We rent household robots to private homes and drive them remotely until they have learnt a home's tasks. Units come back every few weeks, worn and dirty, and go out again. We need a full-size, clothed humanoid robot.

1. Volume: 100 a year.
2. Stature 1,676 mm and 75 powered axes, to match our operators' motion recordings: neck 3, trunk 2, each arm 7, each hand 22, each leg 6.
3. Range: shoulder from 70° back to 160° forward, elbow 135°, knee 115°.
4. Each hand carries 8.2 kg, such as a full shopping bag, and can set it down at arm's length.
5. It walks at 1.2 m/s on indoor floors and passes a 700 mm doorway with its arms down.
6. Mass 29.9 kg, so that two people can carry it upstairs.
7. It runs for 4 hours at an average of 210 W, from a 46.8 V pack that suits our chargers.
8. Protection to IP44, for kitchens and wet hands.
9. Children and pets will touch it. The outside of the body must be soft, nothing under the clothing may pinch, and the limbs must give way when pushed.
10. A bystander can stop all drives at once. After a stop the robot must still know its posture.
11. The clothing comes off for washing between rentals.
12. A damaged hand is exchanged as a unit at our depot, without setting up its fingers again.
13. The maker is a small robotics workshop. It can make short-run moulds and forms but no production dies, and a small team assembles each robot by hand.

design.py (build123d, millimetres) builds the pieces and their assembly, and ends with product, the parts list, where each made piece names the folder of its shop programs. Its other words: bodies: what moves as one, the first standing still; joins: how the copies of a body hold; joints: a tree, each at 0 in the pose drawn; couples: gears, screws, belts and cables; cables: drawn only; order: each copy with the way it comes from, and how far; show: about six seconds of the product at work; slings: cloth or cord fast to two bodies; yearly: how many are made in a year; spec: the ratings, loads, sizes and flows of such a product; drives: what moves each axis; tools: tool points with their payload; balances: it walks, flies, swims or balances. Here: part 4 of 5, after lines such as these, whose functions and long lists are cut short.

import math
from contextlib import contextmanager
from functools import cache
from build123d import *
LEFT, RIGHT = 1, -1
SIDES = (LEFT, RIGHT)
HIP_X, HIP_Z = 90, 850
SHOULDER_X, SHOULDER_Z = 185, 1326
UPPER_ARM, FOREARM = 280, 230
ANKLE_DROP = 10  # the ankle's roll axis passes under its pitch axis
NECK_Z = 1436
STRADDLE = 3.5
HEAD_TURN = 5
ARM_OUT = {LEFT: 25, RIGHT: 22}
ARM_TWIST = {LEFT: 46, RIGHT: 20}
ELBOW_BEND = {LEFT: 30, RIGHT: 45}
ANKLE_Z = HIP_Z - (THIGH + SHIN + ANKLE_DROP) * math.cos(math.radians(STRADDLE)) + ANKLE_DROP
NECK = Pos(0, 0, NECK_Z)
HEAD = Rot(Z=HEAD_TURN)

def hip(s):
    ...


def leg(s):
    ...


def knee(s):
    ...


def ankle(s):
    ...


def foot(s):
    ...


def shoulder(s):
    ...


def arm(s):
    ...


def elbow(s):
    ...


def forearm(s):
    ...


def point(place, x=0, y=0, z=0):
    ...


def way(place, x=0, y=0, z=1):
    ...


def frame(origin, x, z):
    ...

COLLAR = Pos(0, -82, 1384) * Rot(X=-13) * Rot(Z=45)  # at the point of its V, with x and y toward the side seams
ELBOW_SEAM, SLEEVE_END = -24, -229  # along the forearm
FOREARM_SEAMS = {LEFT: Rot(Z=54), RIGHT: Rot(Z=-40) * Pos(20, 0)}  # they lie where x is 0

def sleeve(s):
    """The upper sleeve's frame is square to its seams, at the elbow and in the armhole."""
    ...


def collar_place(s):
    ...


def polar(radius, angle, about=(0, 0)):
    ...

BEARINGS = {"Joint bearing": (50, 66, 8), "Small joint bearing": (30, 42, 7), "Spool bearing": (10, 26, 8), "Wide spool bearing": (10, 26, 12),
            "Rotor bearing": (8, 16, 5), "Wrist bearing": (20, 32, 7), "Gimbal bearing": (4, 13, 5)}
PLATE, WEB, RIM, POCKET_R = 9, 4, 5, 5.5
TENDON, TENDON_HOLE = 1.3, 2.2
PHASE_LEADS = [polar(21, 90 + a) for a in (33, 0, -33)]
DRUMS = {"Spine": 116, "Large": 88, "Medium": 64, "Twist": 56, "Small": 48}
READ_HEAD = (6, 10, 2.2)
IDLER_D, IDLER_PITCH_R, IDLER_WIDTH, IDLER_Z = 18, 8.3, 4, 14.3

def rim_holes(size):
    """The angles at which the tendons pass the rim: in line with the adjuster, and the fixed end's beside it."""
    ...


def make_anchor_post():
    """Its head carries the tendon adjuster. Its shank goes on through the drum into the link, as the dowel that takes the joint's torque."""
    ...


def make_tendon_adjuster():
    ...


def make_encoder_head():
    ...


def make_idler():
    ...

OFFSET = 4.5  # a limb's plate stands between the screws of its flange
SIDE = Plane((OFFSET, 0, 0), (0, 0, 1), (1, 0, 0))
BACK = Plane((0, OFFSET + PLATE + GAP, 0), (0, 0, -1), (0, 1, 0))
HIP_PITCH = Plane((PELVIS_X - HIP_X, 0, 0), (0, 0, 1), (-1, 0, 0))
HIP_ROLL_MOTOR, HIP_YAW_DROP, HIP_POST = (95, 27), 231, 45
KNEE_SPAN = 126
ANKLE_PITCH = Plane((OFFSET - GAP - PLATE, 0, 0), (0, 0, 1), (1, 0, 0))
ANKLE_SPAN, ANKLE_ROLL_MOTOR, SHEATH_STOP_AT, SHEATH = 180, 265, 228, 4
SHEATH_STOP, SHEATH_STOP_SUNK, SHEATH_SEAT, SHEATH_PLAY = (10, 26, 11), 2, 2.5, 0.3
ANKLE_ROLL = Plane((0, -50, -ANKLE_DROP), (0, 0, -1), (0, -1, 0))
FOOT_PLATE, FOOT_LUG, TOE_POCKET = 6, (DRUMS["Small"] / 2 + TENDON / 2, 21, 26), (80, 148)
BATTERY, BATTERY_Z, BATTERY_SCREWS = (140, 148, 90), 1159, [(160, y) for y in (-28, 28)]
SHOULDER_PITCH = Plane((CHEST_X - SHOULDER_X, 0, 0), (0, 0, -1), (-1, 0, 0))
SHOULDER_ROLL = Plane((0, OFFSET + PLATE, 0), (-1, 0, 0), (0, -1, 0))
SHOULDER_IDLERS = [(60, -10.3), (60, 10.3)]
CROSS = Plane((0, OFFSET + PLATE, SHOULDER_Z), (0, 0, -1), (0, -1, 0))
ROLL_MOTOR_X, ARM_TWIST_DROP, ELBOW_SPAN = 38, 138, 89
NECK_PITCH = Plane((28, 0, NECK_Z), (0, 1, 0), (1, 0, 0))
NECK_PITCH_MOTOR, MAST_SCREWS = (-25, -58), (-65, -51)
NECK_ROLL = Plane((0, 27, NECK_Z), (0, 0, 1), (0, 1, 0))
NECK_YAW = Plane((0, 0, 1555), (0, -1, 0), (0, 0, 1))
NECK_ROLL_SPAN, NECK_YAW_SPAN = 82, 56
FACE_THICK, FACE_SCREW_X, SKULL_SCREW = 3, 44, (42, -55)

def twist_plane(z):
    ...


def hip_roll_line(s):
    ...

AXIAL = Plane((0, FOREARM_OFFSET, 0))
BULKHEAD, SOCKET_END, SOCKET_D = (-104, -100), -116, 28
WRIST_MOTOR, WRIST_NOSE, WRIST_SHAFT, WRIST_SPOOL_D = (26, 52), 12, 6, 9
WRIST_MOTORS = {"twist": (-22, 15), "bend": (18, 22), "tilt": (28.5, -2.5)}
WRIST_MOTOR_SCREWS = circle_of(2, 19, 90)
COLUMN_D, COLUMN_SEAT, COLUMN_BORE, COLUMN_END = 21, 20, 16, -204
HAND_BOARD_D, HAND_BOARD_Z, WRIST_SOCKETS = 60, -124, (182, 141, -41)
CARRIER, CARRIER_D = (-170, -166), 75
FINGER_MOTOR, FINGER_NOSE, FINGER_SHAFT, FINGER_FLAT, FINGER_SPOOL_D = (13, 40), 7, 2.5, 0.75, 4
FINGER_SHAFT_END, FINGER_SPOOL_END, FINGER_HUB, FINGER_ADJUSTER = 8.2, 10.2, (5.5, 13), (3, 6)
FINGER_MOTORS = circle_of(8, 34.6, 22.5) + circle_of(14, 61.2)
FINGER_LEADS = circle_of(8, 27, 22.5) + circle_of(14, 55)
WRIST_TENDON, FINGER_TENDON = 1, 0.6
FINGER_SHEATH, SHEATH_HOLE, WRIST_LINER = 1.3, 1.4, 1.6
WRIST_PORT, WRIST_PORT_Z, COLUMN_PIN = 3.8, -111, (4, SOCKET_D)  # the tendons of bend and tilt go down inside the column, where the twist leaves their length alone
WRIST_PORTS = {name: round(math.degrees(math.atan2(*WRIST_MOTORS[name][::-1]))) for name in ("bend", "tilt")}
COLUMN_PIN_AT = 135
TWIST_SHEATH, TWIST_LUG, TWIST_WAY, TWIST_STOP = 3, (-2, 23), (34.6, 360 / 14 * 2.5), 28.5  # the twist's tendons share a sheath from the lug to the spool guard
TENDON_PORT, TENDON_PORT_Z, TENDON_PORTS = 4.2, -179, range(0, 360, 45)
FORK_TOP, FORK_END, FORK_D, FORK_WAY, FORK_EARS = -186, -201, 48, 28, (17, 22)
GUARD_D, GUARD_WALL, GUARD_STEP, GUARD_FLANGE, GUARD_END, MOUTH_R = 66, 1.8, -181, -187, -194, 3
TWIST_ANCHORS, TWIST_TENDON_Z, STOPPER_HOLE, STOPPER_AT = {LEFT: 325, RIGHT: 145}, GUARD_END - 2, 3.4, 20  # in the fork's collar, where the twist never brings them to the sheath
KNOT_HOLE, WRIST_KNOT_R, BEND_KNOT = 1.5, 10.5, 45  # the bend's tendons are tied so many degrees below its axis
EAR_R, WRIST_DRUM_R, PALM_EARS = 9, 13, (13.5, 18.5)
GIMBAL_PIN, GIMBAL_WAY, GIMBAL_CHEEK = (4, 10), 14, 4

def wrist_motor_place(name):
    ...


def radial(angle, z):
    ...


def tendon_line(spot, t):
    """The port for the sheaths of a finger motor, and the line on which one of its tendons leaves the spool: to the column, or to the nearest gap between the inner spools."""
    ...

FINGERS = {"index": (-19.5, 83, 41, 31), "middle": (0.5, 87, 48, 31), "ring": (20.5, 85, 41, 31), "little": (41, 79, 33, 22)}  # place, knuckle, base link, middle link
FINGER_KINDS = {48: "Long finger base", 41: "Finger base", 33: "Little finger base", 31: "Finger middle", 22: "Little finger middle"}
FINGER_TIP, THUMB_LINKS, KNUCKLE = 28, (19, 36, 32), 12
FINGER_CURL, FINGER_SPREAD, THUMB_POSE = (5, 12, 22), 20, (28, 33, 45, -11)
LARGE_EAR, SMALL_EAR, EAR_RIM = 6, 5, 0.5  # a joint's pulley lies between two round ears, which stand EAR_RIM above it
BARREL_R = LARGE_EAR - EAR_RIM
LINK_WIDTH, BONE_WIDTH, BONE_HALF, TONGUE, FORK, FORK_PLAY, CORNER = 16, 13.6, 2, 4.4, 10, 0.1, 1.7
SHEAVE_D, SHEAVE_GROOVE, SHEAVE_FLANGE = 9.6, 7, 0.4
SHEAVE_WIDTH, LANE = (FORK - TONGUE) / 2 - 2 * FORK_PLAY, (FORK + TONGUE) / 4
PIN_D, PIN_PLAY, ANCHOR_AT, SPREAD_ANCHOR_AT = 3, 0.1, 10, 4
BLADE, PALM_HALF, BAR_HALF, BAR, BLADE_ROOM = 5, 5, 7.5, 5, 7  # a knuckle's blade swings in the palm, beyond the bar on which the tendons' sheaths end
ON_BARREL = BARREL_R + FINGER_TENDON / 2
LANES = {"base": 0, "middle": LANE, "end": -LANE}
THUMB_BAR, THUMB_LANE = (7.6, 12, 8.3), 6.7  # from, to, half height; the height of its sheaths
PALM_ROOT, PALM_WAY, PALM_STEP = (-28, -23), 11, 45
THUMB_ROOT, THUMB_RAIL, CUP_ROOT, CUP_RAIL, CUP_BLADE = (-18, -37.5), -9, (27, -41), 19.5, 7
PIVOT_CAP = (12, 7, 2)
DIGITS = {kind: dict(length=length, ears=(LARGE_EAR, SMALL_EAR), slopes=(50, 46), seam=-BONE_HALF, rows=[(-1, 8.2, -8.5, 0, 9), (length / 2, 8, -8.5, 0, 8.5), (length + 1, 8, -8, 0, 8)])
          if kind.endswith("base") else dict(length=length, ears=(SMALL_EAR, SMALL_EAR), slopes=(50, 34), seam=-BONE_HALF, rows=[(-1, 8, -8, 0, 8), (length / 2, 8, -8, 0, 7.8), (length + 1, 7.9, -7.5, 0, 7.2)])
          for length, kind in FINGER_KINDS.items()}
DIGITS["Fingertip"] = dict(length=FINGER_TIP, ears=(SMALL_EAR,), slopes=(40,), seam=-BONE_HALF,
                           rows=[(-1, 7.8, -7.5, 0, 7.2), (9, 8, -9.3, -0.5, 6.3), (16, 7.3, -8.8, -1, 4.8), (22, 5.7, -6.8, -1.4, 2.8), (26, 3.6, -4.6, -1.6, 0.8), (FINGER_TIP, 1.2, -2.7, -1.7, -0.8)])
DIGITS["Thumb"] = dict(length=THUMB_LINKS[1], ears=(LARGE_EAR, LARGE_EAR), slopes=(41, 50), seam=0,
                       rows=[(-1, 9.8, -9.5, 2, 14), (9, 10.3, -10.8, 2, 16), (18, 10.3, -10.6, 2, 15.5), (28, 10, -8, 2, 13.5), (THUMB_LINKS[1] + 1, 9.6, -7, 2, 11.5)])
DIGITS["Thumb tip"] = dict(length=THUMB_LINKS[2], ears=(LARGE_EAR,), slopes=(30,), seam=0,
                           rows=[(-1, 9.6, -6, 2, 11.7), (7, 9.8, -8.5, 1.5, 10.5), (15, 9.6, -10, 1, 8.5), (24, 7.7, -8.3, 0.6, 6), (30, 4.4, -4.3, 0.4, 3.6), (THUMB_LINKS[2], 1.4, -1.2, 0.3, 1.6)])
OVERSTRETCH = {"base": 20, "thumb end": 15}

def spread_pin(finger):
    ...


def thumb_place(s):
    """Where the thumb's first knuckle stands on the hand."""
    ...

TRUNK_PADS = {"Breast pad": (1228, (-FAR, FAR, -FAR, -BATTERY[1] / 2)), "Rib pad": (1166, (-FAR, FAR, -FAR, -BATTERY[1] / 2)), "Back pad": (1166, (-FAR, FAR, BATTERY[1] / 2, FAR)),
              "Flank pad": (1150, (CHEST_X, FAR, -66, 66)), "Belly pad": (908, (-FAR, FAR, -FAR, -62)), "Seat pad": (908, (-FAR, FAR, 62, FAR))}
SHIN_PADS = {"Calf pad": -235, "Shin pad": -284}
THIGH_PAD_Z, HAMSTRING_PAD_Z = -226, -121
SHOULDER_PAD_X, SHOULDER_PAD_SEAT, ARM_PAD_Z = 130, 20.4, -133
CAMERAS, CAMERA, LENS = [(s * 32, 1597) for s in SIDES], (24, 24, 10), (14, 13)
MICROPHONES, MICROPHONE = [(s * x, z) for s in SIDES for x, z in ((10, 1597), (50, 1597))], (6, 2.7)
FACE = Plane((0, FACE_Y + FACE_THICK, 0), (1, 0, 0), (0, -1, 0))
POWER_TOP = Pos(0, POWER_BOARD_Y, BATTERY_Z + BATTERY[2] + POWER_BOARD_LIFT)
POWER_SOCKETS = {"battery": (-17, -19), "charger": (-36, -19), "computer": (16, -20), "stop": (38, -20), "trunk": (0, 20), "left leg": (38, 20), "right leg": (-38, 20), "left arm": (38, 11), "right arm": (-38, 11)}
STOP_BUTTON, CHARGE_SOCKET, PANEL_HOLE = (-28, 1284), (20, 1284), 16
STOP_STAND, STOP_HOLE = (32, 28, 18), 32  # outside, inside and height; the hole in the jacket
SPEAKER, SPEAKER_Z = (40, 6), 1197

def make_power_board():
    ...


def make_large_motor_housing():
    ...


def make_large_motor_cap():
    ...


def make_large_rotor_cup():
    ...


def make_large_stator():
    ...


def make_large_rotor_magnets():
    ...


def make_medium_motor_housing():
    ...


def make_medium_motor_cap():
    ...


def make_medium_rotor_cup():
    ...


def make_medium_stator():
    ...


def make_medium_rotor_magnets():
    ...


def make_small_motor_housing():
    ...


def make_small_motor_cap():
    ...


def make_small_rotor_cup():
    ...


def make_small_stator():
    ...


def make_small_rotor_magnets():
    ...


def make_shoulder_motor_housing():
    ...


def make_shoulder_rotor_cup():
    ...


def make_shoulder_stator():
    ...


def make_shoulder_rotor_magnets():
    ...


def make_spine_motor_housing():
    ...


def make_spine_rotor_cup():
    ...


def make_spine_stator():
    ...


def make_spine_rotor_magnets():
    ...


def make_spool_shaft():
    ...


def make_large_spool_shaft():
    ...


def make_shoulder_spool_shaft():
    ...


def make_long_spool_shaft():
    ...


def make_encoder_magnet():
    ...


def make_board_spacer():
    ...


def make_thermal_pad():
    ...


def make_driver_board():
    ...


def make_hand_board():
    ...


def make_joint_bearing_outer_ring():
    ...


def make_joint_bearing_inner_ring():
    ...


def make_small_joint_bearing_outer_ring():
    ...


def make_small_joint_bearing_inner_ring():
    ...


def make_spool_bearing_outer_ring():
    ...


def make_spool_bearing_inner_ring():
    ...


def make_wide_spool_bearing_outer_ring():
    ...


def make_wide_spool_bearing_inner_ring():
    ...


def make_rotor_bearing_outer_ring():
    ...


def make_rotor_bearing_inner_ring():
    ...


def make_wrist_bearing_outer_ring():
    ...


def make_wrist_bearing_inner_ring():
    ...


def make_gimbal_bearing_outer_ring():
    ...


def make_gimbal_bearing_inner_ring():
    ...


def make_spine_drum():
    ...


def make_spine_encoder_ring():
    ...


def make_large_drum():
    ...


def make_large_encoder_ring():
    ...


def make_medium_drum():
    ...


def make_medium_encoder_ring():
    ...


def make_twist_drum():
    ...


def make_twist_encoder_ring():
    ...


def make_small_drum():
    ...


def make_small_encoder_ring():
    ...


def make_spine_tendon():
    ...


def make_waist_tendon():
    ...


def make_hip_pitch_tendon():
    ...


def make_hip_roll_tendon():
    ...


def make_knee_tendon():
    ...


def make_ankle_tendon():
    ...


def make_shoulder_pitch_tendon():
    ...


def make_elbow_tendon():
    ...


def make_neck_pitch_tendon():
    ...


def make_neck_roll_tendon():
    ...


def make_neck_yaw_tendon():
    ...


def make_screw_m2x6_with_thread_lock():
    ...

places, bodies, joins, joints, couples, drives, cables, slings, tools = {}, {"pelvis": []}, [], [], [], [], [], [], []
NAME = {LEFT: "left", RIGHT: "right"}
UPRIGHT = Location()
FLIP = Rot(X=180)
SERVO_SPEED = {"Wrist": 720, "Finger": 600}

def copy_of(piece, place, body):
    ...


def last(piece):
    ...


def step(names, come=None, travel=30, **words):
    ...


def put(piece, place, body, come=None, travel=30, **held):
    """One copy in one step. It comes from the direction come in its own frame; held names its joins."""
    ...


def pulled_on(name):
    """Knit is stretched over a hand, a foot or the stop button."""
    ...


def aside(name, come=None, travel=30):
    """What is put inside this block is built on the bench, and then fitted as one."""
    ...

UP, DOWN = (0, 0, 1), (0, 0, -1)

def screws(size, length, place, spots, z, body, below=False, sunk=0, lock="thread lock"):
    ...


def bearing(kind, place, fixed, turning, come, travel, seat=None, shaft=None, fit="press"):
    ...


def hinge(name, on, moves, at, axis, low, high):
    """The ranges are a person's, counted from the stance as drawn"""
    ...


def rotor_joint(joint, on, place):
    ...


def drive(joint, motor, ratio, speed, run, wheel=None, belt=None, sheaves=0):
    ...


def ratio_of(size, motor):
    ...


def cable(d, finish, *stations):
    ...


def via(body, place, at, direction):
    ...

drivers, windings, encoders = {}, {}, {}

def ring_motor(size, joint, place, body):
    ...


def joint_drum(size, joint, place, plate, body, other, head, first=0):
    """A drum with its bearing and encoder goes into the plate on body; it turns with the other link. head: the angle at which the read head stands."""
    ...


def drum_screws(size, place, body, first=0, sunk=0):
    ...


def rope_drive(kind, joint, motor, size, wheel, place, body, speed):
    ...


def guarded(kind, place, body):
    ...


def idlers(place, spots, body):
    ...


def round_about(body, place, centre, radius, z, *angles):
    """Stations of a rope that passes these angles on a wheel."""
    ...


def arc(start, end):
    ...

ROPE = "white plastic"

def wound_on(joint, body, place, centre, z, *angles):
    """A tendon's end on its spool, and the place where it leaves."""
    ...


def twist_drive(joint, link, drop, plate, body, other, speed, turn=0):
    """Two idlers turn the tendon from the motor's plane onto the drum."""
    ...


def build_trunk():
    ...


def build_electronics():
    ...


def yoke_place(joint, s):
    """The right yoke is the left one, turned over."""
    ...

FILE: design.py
def build_leg(s):
    side = NAME[s]
    yoke, link, thigh, shin, cross, sole = (f"{side} {body}" for body in ("hip yoke", "hip", "thigh", "shin", "ankle cross", "foot"))
    hinge(f"{side} hip pitch", "pelvis", yoke, point(hip(s)), (-1, 0, 0), -40, 120)
    hinge(f"{side} hip roll", yoke, link, point(hip(s)), (0, -s, 0), -40 - STRADDLE, 50 - STRADDLE)
    hinge(f"{side} hip yaw", link, thigh, point(hip(s)), way(leg(s), z=s), -50, 60)
    hinge(f"{side} knee", thigh, shin, point(knee(s)), way(leg(s), 1, 0, 0), 0, 130)
    hinge(f"{side} ankle pitch", shin, cross, point(ankle(s)), way(leg(s), -1, 0, 0), -60, 30)
    hinge(f"{side} ankle roll", cross, sole, point(ankle(s), z=-ANKLE_DROP), (0, s, 0), -20 - STRADDLE, 45 - STRADDLE)
    inward = Rot(Z=90 + 90 * s)  # the ropes of both legs run on the inner side
    put("Hip yoke", yoke_place(hip(s), s), yoke, (1, 0, 0))
    drum_screws("Large", yoke_place(hip(s), s) * HIP_PITCH.location, yoke, sunk=70)

    roll, (along, out) = leg(s) * BACK.location, HIP_ROLL_MOTOR
    with aside(link, (0, 1, 0), 70):
        plate = put(f"Hip link {side}", leg(s), link)
        wheel = joint_drum("Large", f"{side} hip roll", roll, plate, link, yoke, -s * 38, s * STRADDLE - 45)
        motor = ring_motor("Large", f"{side} hip roll", roll * Pos(along, -s * out), link)
        rope_drive("Hip roll", f"{side} hip roll", motor, "Large", wheel, roll * Rot(Z=hip_roll_line(s)), link, 500)
        twist_drive(f"{side} hip yaw", leg(s), HIP_YAW_DROP, plate, link, thigh, 500)
    drum_screws("Large", roll, yoke, s * STRADDLE + 45)
    guarded("Hip", roll * Rot(Z=hip_roll_line(s)), link)

    place = knee(s) * inward * SIDE.location
    hip_pads = [put(pad, yoke_place(leg(s) * Pos(0, 0, z), s), link, (0, y, 0), 50, glue=plate) for pad, z, y in (("Thigh pad", THIGH_PAD_Z, -1), ("Hamstring pad", HAMSTRING_PAD_Z, 1))]
    plate = put("Thigh link", knee(s) * inward, thigh, DOWN, 10)
    drum_screws("Twist", leg(s) * twist_plane(-HIP_YAW_DROP).location, thigh)
    wheel = joint_drum("Large", f"{side} knee", place, plate, thigh, shin, 22)
    rope_drive("Knee", f"{side} knee", ring_motor("Large", f"{side} knee", place * Pos(KNEE_SPAN, 0), thigh), "Large", wheel, place, thigh, 900)
    guarded("Knee", place, thigh)
    knee_pad = put("Knee pad", yoke_place(knee(s), s), thigh, (0, -1, 0), 70, glue=plate)

    pitch, roll = ankle(s) * inward * ANKLE_PITCH.location, foot(s) * ANKLE_ROLL.location
    with aside(shin, way(place, *DOWN)):
        plate = put("Shin link", knee(s) * inward, shin)
        pads = [put(pad, yoke_place(knee(s) * Pos(0, 0, z), s), shin, (0, 0, -s), 180, glue=plate) for pad, z in SHIN_PADS.items()]
        wheel = joint_drum("Medium", f"{side} ankle pitch", pitch, plate, shin, cross, 28)
        rope_drive("Ankle", f"{side} ankle pitch", ring_motor("Large", f"{side} ankle pitch", pitch * Pos(ANKLE_SPAN, 0), shin), "Medium", wheel, pitch, shin, 900)
        motor = ring_motor("Medium", f"{side} ankle roll", pitch * Pos(ANKLE_ROLL_MOTOR, 0), shin)
        put("Spool hood", pitch * Pos(ANKLE_ROLL_MOTOR, 0) * Rot(Z=180), shin, UP, 16, glue=last("Medium motor housing"))
        put("Sheath stop", pitch * Pos(SHEATH_STOP_AT, 0, PLATE - SHEATH_STOP_SUNK), shin, UP)
        screws(4, 16, pitch, [(SHEATH_STOP_AT, 0)], PLATE - SHEATH_STOP_SUNK + SHEATH_STOP[2], shin)
        guarded("Ankle", pitch, shin)
    drum_screws("Large", place, shin)

    put(f"Ankle cross {side}", ankle(s), cross, (s, 0, 0), 45)
    drum_screws("Medium", pitch, cross)
    with aside(sole, (0, -1, 0)):
        plate = put("Foot", foot(s), sole)
        joint_drum("Small", f"{side} ankle roll", roll, plate, sole, cross, 0, s * STRADDLE - 90)
    drum_screws("Small", roll, cross, s * STRADDLE)
    drive(f"{side} ankle roll", motor, ratio_of("Small", motor), 600, "sheath")
    lug, low, high = FOOT_LUG
    for k, hole in zip(SIDES, rim_holes("Small")):
        top, end = via(shin, pitch, (SHEATH_STOP_AT - SHEATH_STOP[0] / 2 + SHEATH_SEAT, 7 * k, IDLER_Z), (-1, 0, 0)), via(sole, roll, (SHEATH_SEAT - high, k * lug, IDLER_Z), (1, 0, 0))
        sheathed = [top, *[via(shin, pitch, (x, -s * y, IDLER_Z + 2.5 + 2.2 * k), (-1, -s * slope, 0)) for x, y, slope in ((ANKLE_SPAN, 15, 0.2), (90, 27, 0.15), (66, 32, 0.6))], end]
        cable(SHEATH, "black plastic", *sheathed)
        # The sheath pushes on the foot, and the tendon is anchored in the drum of the ankle cross; its end is listed on the foot
        cable(TENDON, ROPE, *wound_on(f"{side} ankle roll", shin, pitch, (ANKLE_ROLL_MOTOR, 0), IDLER_Z + k, 0, k * 88), *sheathed,
              *round_about(sole, roll, (0, 0), lug, IDLER_Z + k, *arc(k * 90, s * STRADDLE - 90 + hole)))
    return hip_pads, knee_pad, pads, put("Sole", foot(s) * Pos(0, 0, -ANKLE_Z), sole, DOWN, 10, glue=plate)


def build_arm(s, roll_motor):
    side = NAME[s]
    yoke, link, upper, fore = (f"{side} {body}" for body in ("shoulder yoke", "shoulder", "upper arm", "forearm"))
    at = point(shoulder(s))
    hinge(f"{side} shoulder pitch", "chest", yoke, at, (-1, 0, 0), -80, 180)
    hinge(f"{side} shoulder roll", yoke, link, at, (0, -s, 0), -45 - ARM_OUT[s], 135 - ARM_OUT[s])
    hinge(f"{side} arm twist", link, upper, at, way(arm(s), z=-s), -90 - ARM_TWIST[s], 90 - ARM_TWIST[s])
    hinge(f"{side} elbow", upper, fore, point(elbow(s)), way(elbow(s), -1, 0, 0), -ELBOW_BEND[s], 145 - ELBOW_BEND[s])  # at a person's 155 a wrist motor would graze the rope
    place = yoke_place(shoulder(s), s)
    roll = place * SHOULDER_ROLL.location
    plate = put("Shoulder yoke", place, yoke, (1, 0, 0))
    drum_screws("Large", place * SHOULDER_PITCH.location, yoke)
    clocked = s * ARM_OUT[s] + 90 * (s == RIGHT)
    joint_drum("Large", f"{side} shoulder roll", roll, plate, yoke, link, 0, clocked)
    idlers(roll, SHOULDER_IDLERS, yoke)
    cap_pad = put("Shoulder pad", frame((s * SHOULDER_PAD_X, 0, SHOULDER_Z), (0, 1, 0), (1, 0, 0)), yoke, (0, 1, 0), glue=plate)
    drive(f"{side} shoulder roll", roll_motor, ratio_of("Large", roll_motor), 500, "idlers")
    for (x, y), hole in zip(SHOULDER_IDLERS, rim_holes("Large")):
        k = 1 if y > 0 else -1
        cable(TENDON, ROPE, *wound_on(f"{side} shoulder roll", "chest", roll, (SHOULDER_X - ROLL_MOTOR_X, 0), IDLER_Z + k, 0, k * 90),
              *round_about(yoke, roll, (x, y), IDLER_PITCH_R, IDLER_Z, -k * 90, -k * 141),
              *round_about(link, roll, (0, 0), (DRUMS["Large"] + TENDON) / 2, IDLER_Z + k, *arc(k * 39, clocked + hole - 360 * (k < 0))))
    with aside(link, (0, 1, 0), 60):
        plate = put("Shoulder link", arm(s), link)
        twist_drive(f"{side} arm twist", arm(s), ARM_TWIST_DROP, plate, link, upper, 600, -s * ARM_TWIST[s])
    drum_screws("Large", roll, link, s * ARM_OUT[s])
    pad = put(f"Arm pad {side}", arm(s) * Pos(0, 0, ARM_PAD_Z), link, (0, -1, 0), 50, glue=plate)

    place = elbow(s) * SIDE.location
    plate = put("Upper arm link", elbow(s), upper, DOWN, 10)
    drum_screws("Twist", elbow(s) * twist_plane(UPPER_ARM - ARM_TWIST_DROP).location, upper)
    wheel = joint_drum("Medium", f"{side} elbow", place, plate, upper, fore, 28, -ELBOW_BEND[s])
    rope_drive("Elbow", f"{side} elbow", ring_motor("Medium", f"{side} elbow", place * Pos(ELBOW_SPAN, 0), upper), "Medium", wheel, place, upper, 900)
    with aside(fore, way(place, *DOWN)):
        cuff = build_forearm(s)
    drum_screws("Medium", place, fore, -ELBOW_BEND[s])
    guard = guarded("Elbow", place, upper)
    return cap_pad, pad, put(f"Elbow pad {side}", forearm(s) * Pos(0, 0, ELBOW_SEAM), upper, (1, 0, 0), glue=guard), cuff

def servo(kind, joint, place, body, **held):
    rotor = rotor_joint(joint, body, place)
    case, shaft = copy_of(f"{kind} motor", place, body), copy_of(f"{kind} motor shaft", place, rotor)
    step([case, shaft], way(place), 18)
    joins.extend([case, other, how] for how, other in held.items())
    spool = put(f"{kind} spool", place, rotor, DOWN, 15, **{"press" if kind == "Finger" else "glue": shaft})
    if kind == "Finger":
        put("Finger tendon adjuster", place * Pos(0, 0, -FINGER_HUB[1] - 0.3) * FLIP, rotor, UP, 5)
    return kind, case, shaft, spool


HAND_AXES = ["palm cup", *[f"thumb {j}" for j in ("opposition", "base", "spread", "middle", "end")], *[f"{f} {j}" for f in FINGERS for j in ("spread", "base", "middle", "end")]]


def build_forearm(s):
    side = NAME[s]
    fore, fork, gimbal, palm = (f"{side} {body}" for body in ("forearm", "wrist fork", "wrist gimbal", "palm"))
    axial = forearm(s) * AXIAL.location
    twisted = axial * Rot(Z=-s * (90 - ARM_TWIST[s]))
    wrist = twisted * Pos(0, 0, -FOREARM)
    hinge(f"{side} wrist twist", fore, fork, point(wrist), way(wrist, z=-s), ARM_TWIST[s] - 90, ARM_TWIST[s] + 70)
    hinge(f"{side} wrist bend", fork, gimbal, point(wrist), way(wrist, -1, 0, 0), -70, 60)
    hinge(f"{side} wrist tilt", gimbal, palm, point(wrist), way(wrist, 0, s, 0), -35, 35)
    link = put("Forearm link", forearm(s), fore)
    motors = {}
    for name in WRIST_MOTORS:
        motors[name] = servo("Wrist", f"{side} wrist {name}", axial * wrist_motor_place(name), fore)
        screws(3, 8, axial * wrist_motor_place(name), WRIST_MOTOR_SCREWS, BULKHEAD[0] - BULKHEAD[1], fore, below=True)
    with aside(f"{side} hand drive", way(axial, *DOWN), 20):
        column = put("Forearm column", axial, fore)  # one pin holds it, so that hand and hand drive come off as one
        carrier = put("Motor carrier", axial, fore, UP, 70, glue=column)
        for name, spot in zip(HAND_AXES, FINGER_MOTORS):
            motors[name] = servo("Finger", f"{side} {name}", axial * Pos(*spot, CARRIER[1]), fore, glue=carrier)
        put("Hand board", axial * Pos(0, 0, HAND_BOARD_Z), fore, UP, glue=column)
        with aside(fork, way(axial, *DOWN), 20):
            collar = put("Wrist fork", twisted, fork)
            for z, come in ((FORK_TOP - BEARINGS["Wrist bearing"][2], UP), (FORK_END, DOWN)):
                bearing("Wrist bearing", axial * Pos(0, 0, z), fork, fore, come, 60, collar, column)
        put("Circlip", axial * Pos(0, 0, FORK_END), fore, DOWN, 50, snap=column)
        put("Spool guard", axial, fore, DOWN, 80, glue=carrier)
    put("Column pin", axial * radial(COLUMN_PIN_AT, WRIST_PORT_Z).location * Pos(0, 0, -COLUMN_PIN[1] / 2), fore, DOWN, 45, press=[link, column])

    def trunnions(ears, turn, eye, body):
        """Each pin is pressed into its bearing on the bench."""
        for k in (0, 180):
            place = wrist * Rot(Z=turn + k) * Rot(Y=90)
            with aside(f"{side} trunnion {turn + k}", way(place), 15):
                _, inner = bearing("Gimbal bearing", place * Pos(0, 0, ears[0]), body, gimbal, UP, 10, eye)
                put("Gimbal pin", place * Pos(0, 0, ears[1] - GIMBAL_PIN[1]), gimbal, DOWN, 15, press=inner, glue=cross)

    with aside(f"{side} hand", way(wrist, *DOWN)):
        frame_copy, runs = build_hand(s, wrist)
        cross = put("Wrist gimbal", wrist, gimbal, UP)
        trunnions(PALM_EARS, 90, frame_copy, palm)
    trunnions(FORK_EARS, 0, collar, fork)
    # The silicone parts of the skin are bonded with silicone adhesive, on primer.
    back, knuckle = put(f"Hand cover {side}", wrist, palm, (0, 1, 0), glue=frame_copy), last("Knuckle")
    skin = put(f"Palm pad {side}", wrist, palm, (0, -1, 0), glue=[frame_copy, last("Palm wing"), knuckle])
    root = put(f"Thumb root cover {side}", wrist, palm, (s, 0, 0.3), glue=[skin, knuckle])
    slings.extend([name, body, f"{side} thumb spread link"] for name, body in ((skin, f"{side} palm cup link"), (root, palm)))
    cuff = pulled_on(put("Cuff", wrist, palm, glue=back))  # it is held by its stretch
    slings.append([cuff, palm, fore])
    tools.append({"on": frame_copy, "at": tuple(point(wrist, 0, -BAR_HALF, -60)), "payload_kg": 8.2})

    lay_wrist_tendons(s, axial, twisted, wrist, motors)
    for k, (name, spot) in enumerate(zip(HAND_AXES, FINGER_MOTORS)):
        pulley, sheaves, tendons = runs[name]
        ratio = (2 * pulley + FINGER_TENDON) / (FINGER_SPOOL_D + FINGER_TENDON)
        drive(f"{side} {name}", motors[name], ratio, round(SERVO_SPEED["Finger"] / ratio), "fine sheath", sheaves=sheaves)
        for t, (sheathed, bare) in tendons.items():
            n, (port, line) = 2 * k + (t < 0), tendon_line(spot, t)
            lane, line = polar(0.66 * math.sqrt(n + 0.5), 137.5 * n), axial * line.location
            if port is None:
                first = [via(fore, line, (0, 0, along), UP) for along in (6, 10)]
                heading = way(axial.inverse() * line)
            else:
                inner = (Vector(polar(18, port)) - spot).length
                first = [via(fore, line, (0, 0, inner * share), UP) for share in (0.35, 0.75)] + [via(fore, axial, (*polar(10, port), TENDON_PORT_Z + 0.7 * t), (*polar(-1, port), -0.4))]
                heading = Vector(polar(-1, port))
            sheath = [*first, via(fore, axial, (-2 * heading.X, -2 * heading.Y, FORK_TOP - 2), DOWN), via(fore, twisted, (*lane, COLUMN_END), DOWN), via(gimbal, wrist, (*lane, 0), DOWN), *sheathed]
            cable(FINGER_SHEATH, "steel", *sheath)
            cable(FINGER_TENDON, ROPE, via(f"{side} {name} rotor", line, (0, 0, 0), UP), *sheath, *bare)
    return cuff


def lay_wrist_tendons(s, axial, twisted, wrist, motors):
    """Each axis has two tendons that pull against each other. They end at their holes in collar, gimbal and ears; the knots are left out"""
    side = NAME[s]
    fore, fork, gimbal, palm = (f"{side} {body}" for body in ("forearm", "wrist fork", "wrist gimbal", "palm"))
    spool, rim, stop = WRIST_SPOOL_D + WRIST_TENDON, WRIST_DRUM_R + WRIST_TENDON / 2, polar(TWIST_STOP, TWIST_WAY[1])
    angle = TWIST_WAY[1] + s * (90 - ARM_TWIST[s])
    for name, d in (("twist", FORK_D), ("bend", 2 * WRIST_DRUM_R), ("tilt", 2 * WRIST_DRUM_R)):
        ratio = (d + WRIST_TENDON) / spool
        drive(f"{side} wrist {name}", motors[name], ratio, round(SERVO_SPEED["Wrist"] / ratio), "liner")

    def leaves(name, toward, t):
        return via(f"{side} wrist {name} rotor", axial, (*polar(spool / 2, toward + 90 * t, WRIST_MOTORS[name]), WRIST_PORT_Z + t / 2), (*polar(1, toward), 0))

    top, end = via(fore, axial, (TWIST_LUG[0] + 3 - SHEATH_SEAT, TWIST_LUG[1], WRIST_PORT_Z), (1, 0, 0)), via(fore, axial, (*stop, GUARD_FLANGE - SHEATH_SEAT), DOWN)
    sheathed = [top, *[via(fore, axial, (*polar(*TWIST_WAY), z), DOWN) for z in (HAND_BOARD_Z + 2, CARRIER[0] + 2)], end]
    cable(TWIST_SHEATH, "black plastic", *sheathed)
    for t in SIDES:
        cable(WRIST_TENDON, ROPE, leaves("twist", 22, t), *sheathed, via(fore, axial, (*stop, GUARD_END), DOWN),
              *round_about(fork, twisted, (0, 0), (FORK_D + WRIST_TENDON) / 2, TWIST_TENDON_Z + t / 2, *arc(angle + 32 * t, TWIST_ANCHORS[s] - 360 * (t < 0))))
        for name, body, (x, y) in (("bend", gimbal, (FORK_EARS[0] - 2.5, t * rim)), ("tilt", palm, (t * rim, t * (2.5 - PALM_EARS[1])))):
            port, mouth, z = WRIST_PORTS[name], polar((COLUMN_BORE - WRIST_LINER) / 2, math.degrees(math.atan2(y, x))), WRIST_PORT_Z + t * WRIST_LINER / 2
            lined = [*[via(fore, axial, (*polar(r, port), z), (*polar(-1, port), 0)) for r in (SOCKET_D / 2, COLUMN_BORE / 2 + 1)],
                     via(fore, axial, (*polar(2 - t, port), WRIST_PORT_Z - 8), DOWN), via(fork, twisted, (*mouth, COLUMN_END), DOWN)]
            cable(WRIST_LINER, "steel", *lined)
            cable(WRIST_TENDON, ROPE, leaves(name, port + 180, t), *lined, *[via(body, wrist * Rot(X=-t * turn), (x, y, 0), DOWN) for turn in ((0, BEND_KNOT) if name == "bend" else (0,))])


def build_hand(s, wrist):
    """Returns the palm frame, and for each axis its pulley's radius, the sheaves that its two tendons pass (1 bends it, -1 stretches it), and their sheathed and bare stations.
    The tendons take a full turn round each sheave; those turns and the knots are left out"""
    side, m = NAME[s], -s
    palm, runs, skins = f"{side} palm", {}, []
    flat = wrist * Rot(Z=90 + 90 * s)
    frame_copy = put("Palm frame", flat, palm)

    def pinned(name, parent, pin, low, high, length):
        """pin: a place on the axis, with z along it. The pins are greased, and pressed into the parent's ears."""
        on, holder = parent
        hinge(f"{side} {name}", on, f"{side} {name} link", point(pin), way(pin), low, high)
        return put(f"Finger pin {length}", pin * Pos(0, 0, -length / 2), on, UP, length + 4, press=holder)

    def phalanx(name, kind, place, parent, bent, low, high):
        body, pin, capped = f"{side} {name} link", place * Rot(Y=-90), kind in ("Thumb", "Thumb tip")
        if kind in DIGITS and not kind.endswith("tip"):
            step([copy_of("Finger sheave", pin * Pos(0, 0, k * LANE), parent[0]) for k in SIDES], way(place, *DOWN), 14)
        link = put(f"{kind} link", place, body, DOWN, 16)
        axle = pinned(name, parent, pin, low - bent, high - bent, LINK_WIDTH + 2 * PIVOT_CAP[2] * capped)
        for turn in (UPRIGHT, FLIP) * capped:
            put("Pivot cap", pin * turn * Pos(0, 0, LINK_WIDTH / 2), parent[0], UP, 5, glue=axle)
        if kind in DIGITS:
            skins.append((kind, place, body, link))
        return body, link

    def digit(name, place, parent, spread, bends, sheaths):
        """A digit is pinned together on the bench, from its knuckle out. sheaths gives the stations of a sheath that ends in a lane, on one face."""
        root, body, passed = place, f"{side} {name} link", []
        with aside(f"{side} {name} digit", way(place, *DOWN), 16):
            joint, place = (body, put("Knuckle", place, body)), place * Pos(0, 0, -KNUCKLE)
            for axis, kind, length, lane, bent, *limits in bends:
                before, halfway, place = place, place * Rot(X=-bent / 2), place * Rot(X=-bent)
                on, joint = joint[0], phalanx(axis, kind, place, joint, bent, *limits)
                pulley = DIGITS[kind]["ears"][0] - EAR_RIM if kind in DIGITS else BARREL_R
                rim, runs[axis] = pulley + FINGER_TENDON / 2, (pulley, len(passed), {})
                for t in SIDES:
                    over = [via(carrier, sheave, (lane, -t * (SHEAVE_GROOVE + FINGER_TENDON) / 2, 0), DOWN) for stations in passed for carrier, sheave in stations]
                    wound = [via(on, before, (0, rim, 0), DOWN)] * (t < 0 and bent > 10) + [via(joint[0], place * Rot(X=t * turn), (0, -t * rim, 0), DOWN) for turn in ((0, 25) if t < 0 else (max(bent, 0) + 5,))]
                    knot = [((0, -t * (BONE_HALF + 0.3), -ANCHOR_AT), (0, 0.3 * t, -1))] if kind in DIGITS else [((0, -t * THUMB_LANE, -along), DOWN) for along in THUMB_BAR[:2]]
                    runs[axis][2][t] = sheaths(lane, t), [*over, *wound, *[via(joint[0], place, *station) for station in knot]]
                passed.append([(on, halfway)] + [(joint[0], place * Pos(0, 0, -SMALL_EAR))] * (bent > 30))
                place = place * Pos(0, 0, -length)
        pinned(name, parent, root * Rot(X=-90), *spread, 2 * PALM_HALF)
        return joint, place

    def in_palm(x, y, *stations):
        """From the way through the frame's root on."""
        return [via(palm, flat, at, direction) for at, direction in (((x, y, PALM_ROOT[1] - 2), DOWN), *stations)]

    root, (cx, cz), (tx, tz), over_frame = (palm, frame_copy), CUP_ROOT, THUMB_ROOT, BAR_HALF + 1.2
    wing = f"{side} palm cup link", put("Palm wing", flat, f"{side} palm cup link", (1, 0, 0), 16)
    pinned("palm cup", root, flat * Pos(cx, 0, cz), *sorted((0, -25 * m)), 12)
    runs["palm cup"] = PALM_HALF, 0, {t: (in_palm(4, t, *[((x, t * ON_BARREL, cz), (1, 0, 0)) for x in (CUP_RAIL - 4, CUP_RAIL)]), [via(wing[0], flat, (cx + 3, t * (PALM_HALF + 0.3), cz), (1, 0, 0))]) for t in SIDES}

    for finger, (x, reach, base, middle) in FINGERS.items():
        parent, place = wing if finger == "little" else root, wrist * Pos(m * x, 0, KNUCKLE - reach)
        bar = spread_pin("little" if finger == "little" else "index")[0] - BLADE_ROOM

        def to_bar(lane, face):
            """In the frame's own axes."""
            at = x + lane
            fan = ((at * 0.5, face * (over_frame + 0.5), -42), (at * 0.07, 0, -1))
            return in_palm(at / 12 - 1, face * 3, fan) + [via(parent[0], flat, (at, face * ON_BARREL, -d), DOWN) for d in (bar - BAR, bar)]

        runs[f"{finger} spread"] = BARREL_R, 0, {t: (to_bar(t * ON_BARREL, 1), [via(f"{side} {finger} spread link", flat, (x + t * ON_BARREL, y, KNUCKLE - reach - d), (0, dy, -1))
                                                                                for y, d, dy in ((PALM_HALF + 0.3, 0, -0.1), (BLADE / 2 + 0.3, SPREAD_ANCHOR_AT, -1))]) for t in SIDES}
        digit(f"{finger} spread", place, parent, (-FINGER_SPREAD, FINGER_SPREAD),
              zip([f"{finger} {joint}" for joint in LANES], (FINGER_KINDS[base], FINGER_KINDS[middle], "Fingertip"), (base, middle, FINGER_TIP), LANES.values(), FINGER_CURL, (-OVERSTRETCH["base"], 0, 0), (90, 100, 80)),
              lambda lane, t: to_bar(m * lane, -m * t))

    def to_rail(y, z):
        return in_palm(1.5, y / 2, *[((x, y, z), (-1, 0, 0)) for x in (-PALM_WAY / 2, THUMB_RAIL)])

    opposed, *bent = THUMB_POSE
    saddle, metacarpal = wrist * thumb_place(s), f"{side} thumb base link"
    runs["thumb opposition"] = BARREL_R, 0, {t: (to_rail(t * ON_BARREL, tz), [via(palm, flat, (tx - 1.5, t * ON_BARREL, tz), (-1, 0, 0))] * (t == m)
                                                 + [via(f"{side} thumb opposition link", saddle, (t * 6.6, 0, 0), (0.55 * t, 0, -1))]) for t in SIDES}
    joint, place = digit("thumb opposition", saddle, root, sorted((-m * opposed, m * (80 - opposed))), [("thumb base", "Thumb root", THUMB_LINKS[0], 0, bent[0], 10, 70)],
                         lambda lane, t: to_rail(0, tz - t * ON_BARREL))
    bone = place * Pos(0, 0, THUMB_LINKS[0])

    def to_thumb(lane, t):
        """Over the back of the frame and past the thumb's saddle, to the bar of its metacarpal."""
        past = via(f"{side} thumb opposition link", saddle, (lane, -t * (THUMB_LANE + 0.4), 3 * t + 2 - KNUCKLE), DOWN)
        return [*in_palm(0, 3 * m, ((-1, 6.5 * m, -31.5), (-0.5, 0.7 * m, -0.6)), ((THUMB_RAIL, m * (over_frame + 1), tz - 3 * t), (-1, 0, -0.3 * t))), past,
                *[via(metacarpal, bone, (lane, -t * THUMB_LANE, -along), DOWN) for along in THUMB_BAR[:2]]]

    runs["thumb spread"] = BARREL_R, 0, {t: (to_thumb(t * ON_BARREL, -1), [via(f"{side} thumb spread link", place, (t * ON_BARREL, BLADE / 2 + 0.3, -SPREAD_ANCHOR_AT), (0, -0.4, -1))]) for t in SIDES}
    digit("thumb spread", place, joint, (-FINGER_SPREAD, FINGER_SPREAD),
          [("thumb middle", "Thumb", THUMB_LINKS[1], LANE, bent[1], 20, 90), ("thumb end", "Thumb tip", THUMB_LINKS[2], -LANE, bent[2], -OVERSTRETCH["thumb end"], 80)], to_thumb)
    for kind, place, body, link in skins:
        put(f"{kind} cover", place, body, (0, 1, 0), 9, glue=link)
        put(f"{kind} pad", place, body, (0, -1, 0), 4, glue=link)
    return frame_copy, runs


def build_head():
    for name, on, moves, axis, low, high in (("pitch", "chest", "neck cross", (1, 0, 0), -30, 60), ("roll", "neck cross", "neck", (0, 1, 0), -70, 70),
                                             ("yaw", "neck", "head", UP, -80 - HEAD_TURN, 80 - HEAD_TURN)):
        hinge(f"neck {name}", on, moves, point(NECK), axis, low, high)
    pitch, roll, yaw, face = NECK_PITCH.location, NECK_ROLL.location, HEAD * NECK_YAW.location, HEAD * FACE.location
    with aside("neck mast", (0, -1, 0)):
        wheel = joint_drum("Small", "neck pitch", pitch, put("Neck mast", UPRIGHT, "chest"), "chest", "neck cross", 200)
        motor = ring_motor("Small", "neck pitch", pitch * Pos(*NECK_PITCH_MOTOR), "chest")
        rope_drive("Neck pitch", "neck pitch", motor, "Small", wheel, pitch * Rot(Z=math.degrees(math.atan2(*NECK_PITCH_MOTOR[::-1]))), "chest", 300)
    screws(4, 16, CROSS.location, [(SHOULDER_Z - NECK_Z - z, NECK_PITCH.origin.X + PLATE / 2) for z in MAST_SCREWS], 0, "chest", below=True)
    put("Neck cross", UPRIGHT, "neck cross", (-1, 0, 0))
    drum_screws("Small", pitch, "neck cross")
    with aside("neck", (0, 1, 0)):
        wheel = joint_drum("Small", "neck roll", roll, put("Neck link", UPRIGHT, "neck"), "neck", "neck cross", 0)
        rope_drive("Neck roll", "neck roll", ring_motor("Small", "neck roll", roll * Pos(NECK_ROLL_SPAN, 0), "neck"), "Small", wheel, roll, "neck", 300)
    drum_screws("Small", roll, "neck cross")
    with aside("head", UP, 50):
        plate = put("Head plate", HEAD, "head")
        wheel = joint_drum("Small", "neck yaw", yaw, plate, "head", "neck", 35, -HEAD_TURN)
        rope_drive("Neck yaw", "neck yaw", ring_motor("Small", "neck yaw", yaw * Pos(NECK_YAW_SPAN, 0), "head"), "Small", wheel, yaw, "head", 300)
    drum_screws("Small", yaw, "neck", -HEAD_TURN)
    with aside("face", way(face)):
        rim = put("Face frame", HEAD, "head")
        for spot in CAMERAS:
            put("Camera", face * Pos(*spot), "head", DOWN, glue=rim)
        for spot in MICROPHONES:
            put("Microphone", face * Pos(*spot), "head", UP, glue=rim)
    screws(3, 8, face, [(s * FACE_SCREW_X, NECK_YAW.origin.Z + PLATE / 2) for s in SIDES], FACE_THICK, "head", lock="nylon patch")  # liquid lock would crack the ABS
    skull, under = {}, HEAD * Pos(0, 0, NECK_YAW.origin.Z - FACE_THICK / 2)
    for s in SIDES:
        with aside(f"{NAME[s]} skull", way(HEAD, s, 0, 0), 100):
            skull[s] = put(f"Skull {NAME[s]}", HEAD, "head")
            put("Skull lug", yoke_place(under, s), "head", (-1, 0, 0), 90, glue=skull[s])
        screws(3, 8, under, [(s * SKULL_SCREW[0], SKULL_SCREW[1])], -FACE_THICK / 2, "head", below=True, sunk=65, lock="nylon patch")
    put("Visor", HEAD, "head", (0, -1, 0), 40, glue=rim)
    return skull


def dress(bridge, sides, battery, legs, arms, skull):
    """The panels are sewn into one suit, which is pulled on, zipped, and comes off for washing and service. 
    
    The back seam is left open as a placket over the charging socket, and the stop button's head stands out through a hole beside it"""
    def stretch(piece, place, first, second, come, body=None, **held):
        name = put(piece, place, body or first, come, 60, **held)
        slings.append([name, first, second])
        return name

    def level(piece, body, come, holder, s=LEFT):
        return put(piece, yoke_place(Pos(0, 0, TRUNK_PADS[piece][0]), s), body, come, glue=holder)

    crotch = put("Crotch pad", frame((0, 0, HIP_Z), (0, 1, 0), (1, 0, 0)), "pelvis", (0, -1, 0), 15, glue=bridge)
    belly, seat = level("Belly pad", "pelvis", (0, -1, 0), crotch), level("Seat pad", "pelvis", (0, 1, 0), crotch)
    breast, ribs, back = level("Breast pad", "chest", (0, -1, 0), battery), level("Rib pad", "chest", (0, -1, 0), battery), level("Back pad", "chest", (0, 1, 0), battery)
    hoods, hems = [], []
    for s in SIDES:
        side, ((thigh, hamstring), knee_pad, pads, sole), (cap_pad, arm_pad, elbow_pad, cuff) = NAME[s], legs[s], arms[s]
        flank = level("Flank pad", "chest", (1, 0, 0), sides[s], s)
        put("Shoe upper", foot(s), f"{side} foot", UP, 5, glue=sole)
        link, shin = f"{side} hip", f"{side} shin"
        calf = stretch(f"Leg back {side}", UPRIGHT, shin, f"{side} thigh", (0, 1, 0), glue=[knee_pad, *pads])
        rear = stretch(f"Thigh back {side}", UPRIGHT, "pelvis", shin, (0, 1, 0), link, glue=[seat, crotch, hamstring], sew=calf)
        front = stretch(f"Leg front {side}", UPRIGHT, "pelvis", shin, (0, -1, 0), link, glue=[belly, crotch, thigh, *pads], sew=[calf, rear])
        stripe = stretch(f"Leg stripe {side}", leg(s), "pelvis", shin, (s, 0, 0), link, sew=[calf, rear, front])
        hems += [rear, front, stripe]
        pulled_on(put("Ankle band", foot(s), shin, sew=[calf, front]))
        upper = pulled_on(stretch(f"Upper sleeve {side}", sleeve(s), f"{side} shoulder", f"{side} shoulder yoke", None, glue=[arm_pad, cap_pad]))
        put(f"Underarm panel {side}", arm(s), f"{side} shoulder", (-s, 0, 0), 20, sew=upper)
        for half, toward in (("outer", 1), ("inner", -1)):
            stretch(f"Sleeve {half} {side}", forearm(s) * FOREARM_SEAMS[s], f"{side} forearm", f"{side} upper arm", (s * toward, 0, 0), glue=elbow_pad, sew=[cuff] + [f"Sleeve outer {side}-1"] * (toward < 0))
        jacket = pulled_on(stretch(f"Jacket {side}", UPRIGHT, "chest", "pelvis", None, glue=[flank, back, seat, belly]))
        hems += [jacket, stretch(f"Chest panel {side}", UPRIGHT, "chest", "pelvis", (0, -1, 0), glue=[breast, ribs, belly], sew=jacket)]
        hoods.append(put(f"Hood {side}", HEAD, "head", (s, 0, 0), 100, glue=skull[s], sew=hoods[:]))
        stretch(f"Collar {side}", collar_place(s), "chest", "head", (0, -1, 0), sew=[jacket, hoods[-1]])
    stretch("Collar back", COLLAR, "chest", "head", (1, 1, 0.4), sew=hoods + [f"Jacket {side}-1" for side in NAME.values()])
    stretch("Zip", UPRIGHT, "chest", "pelvis", (0, -1, 0), sew=[f"Chest panel {side}-1" for side in NAME.values()])
    put("Hood piping", HEAD, "head", (0, -1, 0), 50, sew=hoods)
    put("Waistband", UPRIGHT, "pelvis", UP, 40, sew=hems)


BRIDGE, CHEST_SIDES, ROLL_MOTORS = build_trunk()
SKULL = build_head()
PACK = build_electronics()
dress(BRIDGE, CHEST_SIDES, PACK, {s: build_leg(s) for s in SIDES}, {s: build_arm(s, ROLL_MOTORS[s]) for s in SIDES}, SKULL)


# ---------------------------------------------------------------- harness
# The cables are tied to the links at each driver and sleeved where they pass a drum; ties, sleeves and plugs are left out
LEAD, WIRE = "black rubber", "orange plastic"
POWER_PLUG, ENCODER_PLUG = (0, 21, 5), (18, 11, 4.5)  # on a driver board


def lay(d, finish, *stops):
    """A cable through stops (body, point); it runs through each of them toward the next."""
    runs = [(b - a).normalized() for (_, a), (_, b) in zip(stops, stops[1:])]
    cable(d, finish, *[(body, at, before + after) for (body, at), before, after in zip(stops, runs[:1] + runs, runs + runs[-1:])])


def on(body, place, *spots):
    return [(body, point(place, *spot)) for spot in spots]


def plug(joint, spot=POWER_PLUG):
    return on(*drivers[joint], spot)[0]


def power_socket(name):
    return on("chest", POWER_TOP, (*POWER_SOCKETS[name], 10), (*POWER_SOCKETS[name], 22))


def wire_drive(joint, *crossing):
    """The winding's three leads go through the cap to the driver; the read head's lead comes round the plate's edge at crossing."""
    body, board = drivers[joint]
    for x, y in PHASE_LEADS:
        out = windings[joint] / math.hypot(x, y)
        lay(1.2, "copper", *on(body, board, *[(x * out, -y * out, -4.4)] * (out > 1.2), (x, -y, -4), (x, -y, 0)))
    if crossing:
        (_, place, seat), edge = encoders[joint], Vector(*crossing)
        along = point(place.inverse() * board)
        near = edge + (edge.project_to_line(Vector(along.X, along.Y)) - edge) * 0.15
        spots = [spot + (0, 0, z) for spot, z in ((near, along.Z - 4.5), (edge, along.Z + 6.5), (edge, PLATE - 1), (near, PLATE + 1), (near * 2 - edge, PLATE + 1))]
        lay(1.4, WIRE, plug(joint, ENCODER_PLUG), *on(body, place, *spots), *on(body, seat, (READ_HEAD[0] + 4, 0, 1), (READ_HEAD[0], 0, 1)))


def wire_leg(s):
    side = NAME[s]
    yoke, link, thigh, shin = (f"{side} {body}" for body in ("hip yoke", "hip", "thigh", "shin"))
    chain = [plug(f"{side} {joint}") for joint in ("hip pitch", "hip roll", "hip yaw", "knee", "ankle roll", "ankle pitch")]
    lane = 2.6 * s
    spine = [(-21, -3, 1003), (-12, -2, 988), (10, 0, 987), (21, 8, 987)] if s == LEFT else [(-22, 5, 1003), (-22.5, 14, 988)]
    lay(4.5, LEAD, *power_socket(f"{side} leg"), *on("chest", UPRIGHT, (s * 64, 56, 1280), (s * 77, 48, 1250), (s * 77, 44, 1175), (s * 62, 34, 1154), (s * 18, 2 * lane, 1152)),
        *on("waist", UPRIGHT, (0, lane, 1138), (-2, lane, 1116), (-16, lane, 1103), (-21, lane, 1080), (-21, lane, 1030)),
        *on("pelvis", UPRIGHT, *spine, (s * 24, 30, 990), (s * 40, 49, 992), (s * 64, 48, 990), (s * 74, 36, 980)), chain[0])
    lay(4.5, LEAD, chain[0], *on("pelvis", UPRIGHT, (s * 77, 4, 945), (s * 82, -10, 900)), *on(yoke, hip(s), (0, -10, 0)), *on(link, leg(s), (s * 6, -22, -45)), chain[1])
    lay(4.5, LEAD, chain[1], *on(link, leg(s), (s * 12, -25, -135)), chain[2])
    lay(4, LEAD, chain[2], *through_twist(link, leg(s) * Pos(0, 0, -HIP_YAW_DROP)), *on(thigh, knee(s), (s * 5, -4, 180), (s * 16, -12, 174.5), (s * 30, -14, 171), (s * 34, -8, 155)), chain[3])
    lay(4, LEAD, chain[3], *on(thigh, knee(s), (s * 33, 0, 80), (s * 19, 0, 30)), *on(shin, knee(s), (s * 16, 0, 0), (s * 24, 0, -35), (s * 41, 0, -58)), chain[4])
    lay(4, LEAD, chain[4], *on(shin, knee(s), (s * 44, 0, -137)), chain[5])
    for joint, *crossing in (("hip pitch", 75, 36), ("hip roll", 47, -s * 54), ("hip yaw",), ("knee", 80, 38), ("ankle pitch", 136, 32), ("ankle roll",)):
        wire_drive(f"{side} {joint}", *crossing)
    wire_twist(f"{side} hip yaw")
    lay(1.4, WIRE, plug(f"{side} ankle pitch", ENCODER_PLUG), *on(shin, knee(s), (s * 39, -18, -224), (s * 33, -18, -227.5), (s * 12, -14, -228.3), (s * 9, -12, -232), (s * 9, -12, -242), (s * 9, -12, -290), (s * 22, -10, -350)),
        *on(f"{side} foot", foot(s), (s * 33, -45, -38), (s * 30, -62, -41)), *on(f"{side} foot", encoders[f"{side} ankle roll"][2], (3, s * READ_HEAD[1] / 2, 1.2)))


def through_twist(body, joint):
    """Under the twist joint's motor and down through its hollow drum."""
    return on(body, joint, (12, -25, 34), (11, -21, 21), (8, -13, 16.2), (3, -6, 12), (0, -3, 2))


def wire_twist(joint):
    body, _, seat = encoders[joint]
    lay(1.4, WIRE, plug(joint, ENCODER_PLUG), *on(body, seat, (-4, 0, 25), (3, 0, 10), (3, 0, READ_HEAD[2])))


def wire_arm(s):
    side = NAME[s]
    yoke, link, upper, fore = (f"{side} {body}" for body in ("shoulder yoke", "shoulder", "upper arm", "forearm"))
    chain, axial = [plug(f"{side} {joint}") for joint in ("shoulder pitch", "shoulder roll", "arm twist", "elbow")], forearm(s) * AXIAL.location
    lay(4, LEAD, *power_socket(f"{side} arm"), *on("chest", UPRIGHT, (s * 34, 56, 1300)), chain[1])
    lay(4, LEAD, chain[1], *on("chest", UPRIGHT, (s * 70, 54, 1305), (s * 104, 42, 1275), (s * 136, 22, 1250)), chain[0])
    lay(4, LEAD, chain[1], *on("chest", UPRIGHT, (s * 62, 52, 1352), (s * 69, 38, 1357), (s * 72, 16, 1350), (s * 76, 0, 1336)),
        *on(yoke, shoulder(s), (-s * 96, -6, 1), (-s * 78, -6.5, 0), (-s * 56, -12, 0), (-s * 14, -14, -2)), *on(link, arm(s), (0, -17, -20), (0, -23, -48)), chain[2])
    lay(4, LEAD, chain[2], *through_twist(link, arm(s) * Pos(0, 0, -ARM_TWIST_DROP)), *on(upper, elbow(s), (-5, -4, 133), (-15, -11, 128), (-28, -12, 125), (-33, -8, 112)), chain[3])
    lay(3.5, LEAD, chain[3], *on(upper, elbow(s), (-32, 0, 54), (-19, 0, 25)), *on(fore, forearm(s), (-15, 0, 0), (-14, -3, -35)),
        *on(fore, axial, (-12, -14, -80), (-6, -19, -110), (0, -20, HAND_BOARD_Z + 5)))
    for joint, *crossing in (("shoulder pitch", 100, s * 41), ("shoulder roll",), ("arm twist",), ("elbow", 62, 35)):
        wire_drive(f"{side} {joint}", *crossing)
    wire_twist(f"{side} arm twist")
    lay(1.4, WIRE, plug(f"{side} arm twist", ENCODER_PLUG), *on(link, arm(s), (-s * 6, -22, -45)), *on(yoke, shoulder(s), (-s * 14, -10, -8), (-s * 46, -9, -5), (-s * 50, -4, -2), (-s * 49.5, OFFSET - READ_HEAD[2], 0)))
    for (x, y), socket in zip(WRIST_MOTORS.values(), WRIST_SOCKETS):
        angle = math.degrees(math.atan2(y, x)) + (-36 if y < 0 else 36)
        lay(2, WIRE, *on(fore, axial, (x, y, BULKHEAD[1] + WRIST_MOTOR[1]), (*polar(26, angle), BULKHEAD[1] + WRIST_MOTOR[1] + 2), (*polar(36, angle), BULKHEAD[1] + 8), (*polar(36, angle), BULKHEAD[0] - 4),
                         (*polar(21, socket), HAND_BOARD_Z + 5)))
    for x, y in FINGER_LEADS:
        lay(1.2, WIRE, *on(fore, axial, (x, y, CARRIER[1] + FINGER_MOTOR[1]), (x, y, HAND_BOARD_Z)))


def wire_trunk():
    def chest(*spots):
        return on("chest", UPRIGHT, *spots)

    def head(*spots):
        return on("head", HEAD, *spots)

    behind = FACE.origin.Y + CAMERA[2]
    lay(6, "red rubber", *chest((-30, -8, BATTERY_Z + BATTERY[2]), (-26, -4, 1262), (-20, 10, 1276)), *power_socket("battery")[::-1])
    lay(5, "red rubber", *chest((-CHARGE_SOCKET[0], 62, CHARGE_SOCKET[1]), (-26, 50, 1284)), *power_socket("charger")[::-1])
    lay(3, WIRE, *chest((-STOP_BUTTON[0], 58 + STOP_STAND[2], STOP_BUTTON[1]), (26, 50, 1284)), *power_socket("stop")[::-1])
    lay(5, LEAD, *power_socket("computer"), *chest((16, 12, 1280), (16, -11.5, 1280)))
    lay(2, WIRE, *chest((0, -18, 1256), (0, -30, 1252), (0, -72, 1252), (0, -78, 1240), (0, -76, 1220), (0, -75, SPEAKER_Z + 10)))
    lay(4, LEAD, *power_socket("trunk"), *chest((3, 54, 1292), (50, 50, 1294), (78, 44, 1270), (82, 42, 1230), (83, 43, 1140), (-20, 50, 1110), (-48, 44, 1062), (-58, 26, 1048)), plug("spine yaw"))
    lay(4, LEAD, plug("spine yaw"), *chest((-52, 34, 1044)), *on("waist", UPRIGHT, (0, 56, 1070), (70, 46, 1065), (82, 34, 1065)), plug("spine pitch"))
    lay(3, LEAD, *power_socket("trunk"), *chest((0, 54, 1320), (-2, 44, 1362), (-10, 10, 1378)), plug("neck pitch"))
    lay(3, LEAD, plug("neck pitch"), *chest((-10, -14, 1415)), *on("neck cross", NECK, (-4, 0, 0)), *on("neck", NECK, (0, -10, 50)), plug("neck roll"))
    lay(3, LEAD, plug("neck roll"), *on("neck", NECK, (8, -18, 72)), *head((0, -32, 1512)), plug("neck yaw"))
    for s in SIDES:
        x, z = s * CAMERAS[0][0], CAMERAS[0][1]
        lay(2.5, LEAD, *chest((-22 + 3 * s, -18, 1346), (-20 + 3 * s, -16, 1400)), *on("neck cross", NECK, (-10 + 2 * s, -8, 0)), *head((s * 30, -20, 1490), (s * 42, -8, 1555), (s * 38, -24, 1590), (x, behind, z)))
        for at, _ in MICROPHONES[:2]:
            edge = x + math.copysign(CAMERA[0] / 2 - 2, s * at - x)
            lay(1, WIRE, *head((s * at, FACE.origin.Y, z), (s * at, behind, z), ((s * at + edge) / 2, behind + 4, z), (edge, behind, z)))
    for joint, *crossing in (("spine pitch", 68, 43), ("spine yaw", 54, 41), ("neck pitch", -43, -28), ("neck roll", 62, 29), ("neck yaw", 24, 40)):
        wire_drive(joint, *crossing)


wire_trunk()
for hand in SIDES:
    wire_leg(hand)
    wire_arm(hand)


def copies(piece, shape):
    return [place * shape for place in places[piece]]


if __name__ == "__main__":
    assembly = Compound(children=[
        *copies("Large motor housing", make_large_motor_housing()),  # Large motor housing
        *copies("Large motor cap", make_large_motor_cap()),  # Large motor cap
        *copies("Large rotor cup", make_large_rotor_cup()),  # Large rotor cup
        *copies("Large stator", make_large_stator()),  # Large stator
        *copies("Large rotor magnets", make_large_rotor_magnets()),  # Large rotor magnets
        *copies("Medium motor housing", make_medium_motor_housing()),  # Medium motor housing
        *copies("Medium motor cap", make_medium_motor_cap()),  # Medium motor cap
        *copies("Medium rotor cup", make_medium_rotor_cup()),  # Medium rotor cup
        *copies("Medium stator", make_medium_stator()),  # Medium stator
        *copies("Medium rotor magnets", make_medium_rotor_magnets()),  # Medium rotor magnets
        *copies("Small motor housing", make_small_motor_housing()),  # Small motor housing
        *copies("Small motor cap", make_small_motor_cap()),  # Small motor cap
        *copies("Small rotor cup", make_small_rotor_cup()),  # Small rotor cup
        *copies("Small stator", make_small_stator()),  # Small stator
        *copies("Small rotor magnets", make_small_rotor_magnets()),  # Small rotor magnets
        *copies("Shoulder motor housing", make_shoulder_motor_housing()),  # Shoulder motor housing
        *copies("Shoulder rotor cup", make_shoulder_rotor_cup()),  # Shoulder rotor cup
        *copies("Shoulder stator", make_shoulder_stator()),  # Shoulder stator
        *copies("Shoulder rotor magnets", make_shoulder_rotor_magnets()),  # Shoulder rotor magnets
        *copies("Spine motor housing", make_spine_motor_housing()),  # Spine motor housing
        *copies("Spine rotor cup", make_spine_rotor_cup()),  # Spine rotor cup
        *copies("Spine stator", make_spine_stator()),  # Spine stator
        *copies("Spine rotor magnets", make_spine_rotor_magnets()),  # Spine rotor magnets
        *copies("Spool shaft", make_spool_shaft()),  # Spool shaft
        *copies("Large spool shaft", make_large_spool_shaft()),  # Large spool shaft
        *copies("Shoulder spool shaft", make_shoulder_spool_shaft()),  # Shoulder spool shaft
        *copies("Long spool shaft", make_long_spool_shaft()),  # Long spool shaft
        *copies("Encoder magnet", make_encoder_magnet()),  # Encoder magnet
        *copies("Board spacer", make_board_spacer()),  # Board spacer
        *copies("Thermal pad", make_thermal_pad()),  # Thermal pad
        *copies("Driver board", make_driver_board()),  # Driver board
        *copies("Hand board", make_hand_board()),  # Hand board
        *copies("Power board", make_power_board()),  # Power board
        *copies("Joint bearing outer ring", make_joint_bearing_outer_ring()),  # Joint bearing outer ring
        *copies("Joint bearing inner ring", make_joint_bearing_inner_ring()),  # Joint bearing inner ring
        *copies("Small joint bearing outer ring", make_small_joint_bearing_outer_ring()),  # Small joint bearing outer ring

        *copies("Small joint bearing inner ring", make_small_joint_bearing_inner_ring()),  # Small joint bearing inner ring
        *copies("Spool bearing outer ring", make_spool_bearing_outer_ring()),  # Spool bearing outer ring
        *copies("Spool bearing inner ring", make_spool_bearing_inner_ring()),  # Spool bearing inner ring
        *copies("Wide spool bearing outer ring", make_wide_spool_bearing_outer_ring()),  # Wide spool bearing outer ring
        *copies("Wide spool bearing inner ring", make_wide_spool_bearing_inner_ring()),  # Wide spool bearing inner ring
        *copies("Rotor bearing outer ring", make_rotor_bearing_outer_ring()),  # Rotor bearing outer ring
        *copies("Rotor bearing inner ring", make_rotor_bearing_inner_ring()),  # Rotor bearing inner ring
        *copies("Wrist bearing outer ring", make_wrist_bearing_outer_ring()),  # Wrist bearing outer ring
        *copies("Wrist bearing inner ring", make_wrist_bearing_inner_ring()),  # Wrist bearing inner ring
        *copies("Gimbal bearing outer ring", make_gimbal_bearing_outer_ring()),  # Gimbal bearing outer ring
        *copies("Gimbal bearing inner ring", make_gimbal_bearing_inner_ring()),  # Gimbal bearing inner ring
        *copies("Anchor post", make_anchor_post()),  # Anchor post
        *copies("Tendon adjuster", make_tendon_adjuster()),  # Tendon adjuster
        *copies("Spine drum", make_spine_drum()),  # Spine drum
        *copies("Spine encoder ring", make_spine_encoder_ring()),  # Spine encoder ring
        *copies("Large drum", make_large_drum()),  # Large drum
        *copies("Large encoder ring", make_large_encoder_ring()),  # Large encoder ring
        *copies("Medium drum", make_medium_drum()),  # Medium drum
        *copies("Medium encoder ring", make_medium_encoder_ring()),  # Medium encoder ring
        *copies("Twist drum", make_twist_drum()),  # Twist drum
        *copies("Twist encoder ring", make_twist_encoder_ring()),  # Twist encoder ring
        *copies("Small drum", make_small_drum()),  # Small drum
        *copies("Small encoder ring", make_small_encoder_ring()),  # Small encoder ring
        *copies("Encoder head", make_encoder_head()),  # Encoder head
        *copies("Spine tendon", make_spine_tendon()),  # Spine tendon
        *copies("Waist tendon", make_waist_tendon()),  # Waist tendon
        *copies("Hip pitch tendon", make_hip_pitch_tendon()),  # Hip pitch tendon
        *copies("Hip roll tendon", make_hip_roll_tendon()),  # Hip roll tendon
        *copies("Knee tendon", make_knee_tendon()),  # Knee tendon
        *copies("Ankle tendon", make_ankle_tendon()),  # Ankle tendon
        *copies("Shoulder pitch tendon", make_shoulder_pitch_tendon()),  # Shoulder pitch tendon
        *copies("Elbow tendon", make_elbow_tendon()),  # Elbow tendon
        *copies("Neck pitch tendon", make_neck_pitch_tendon()),  # Neck pitch tendon
        *copies("Neck roll tendon", make_neck_roll_tendon()),  # Neck roll tendon
        *copies("Neck yaw tendon", make_neck_yaw_tendon()),  # Neck yaw tendon
        *copies("Idler", make_idler()),  # Idler
        *copies("Screw M2x6 with thread lock", make_screw_m2x6_with_thread_lock()),  # Screw M2x6 with thread lock
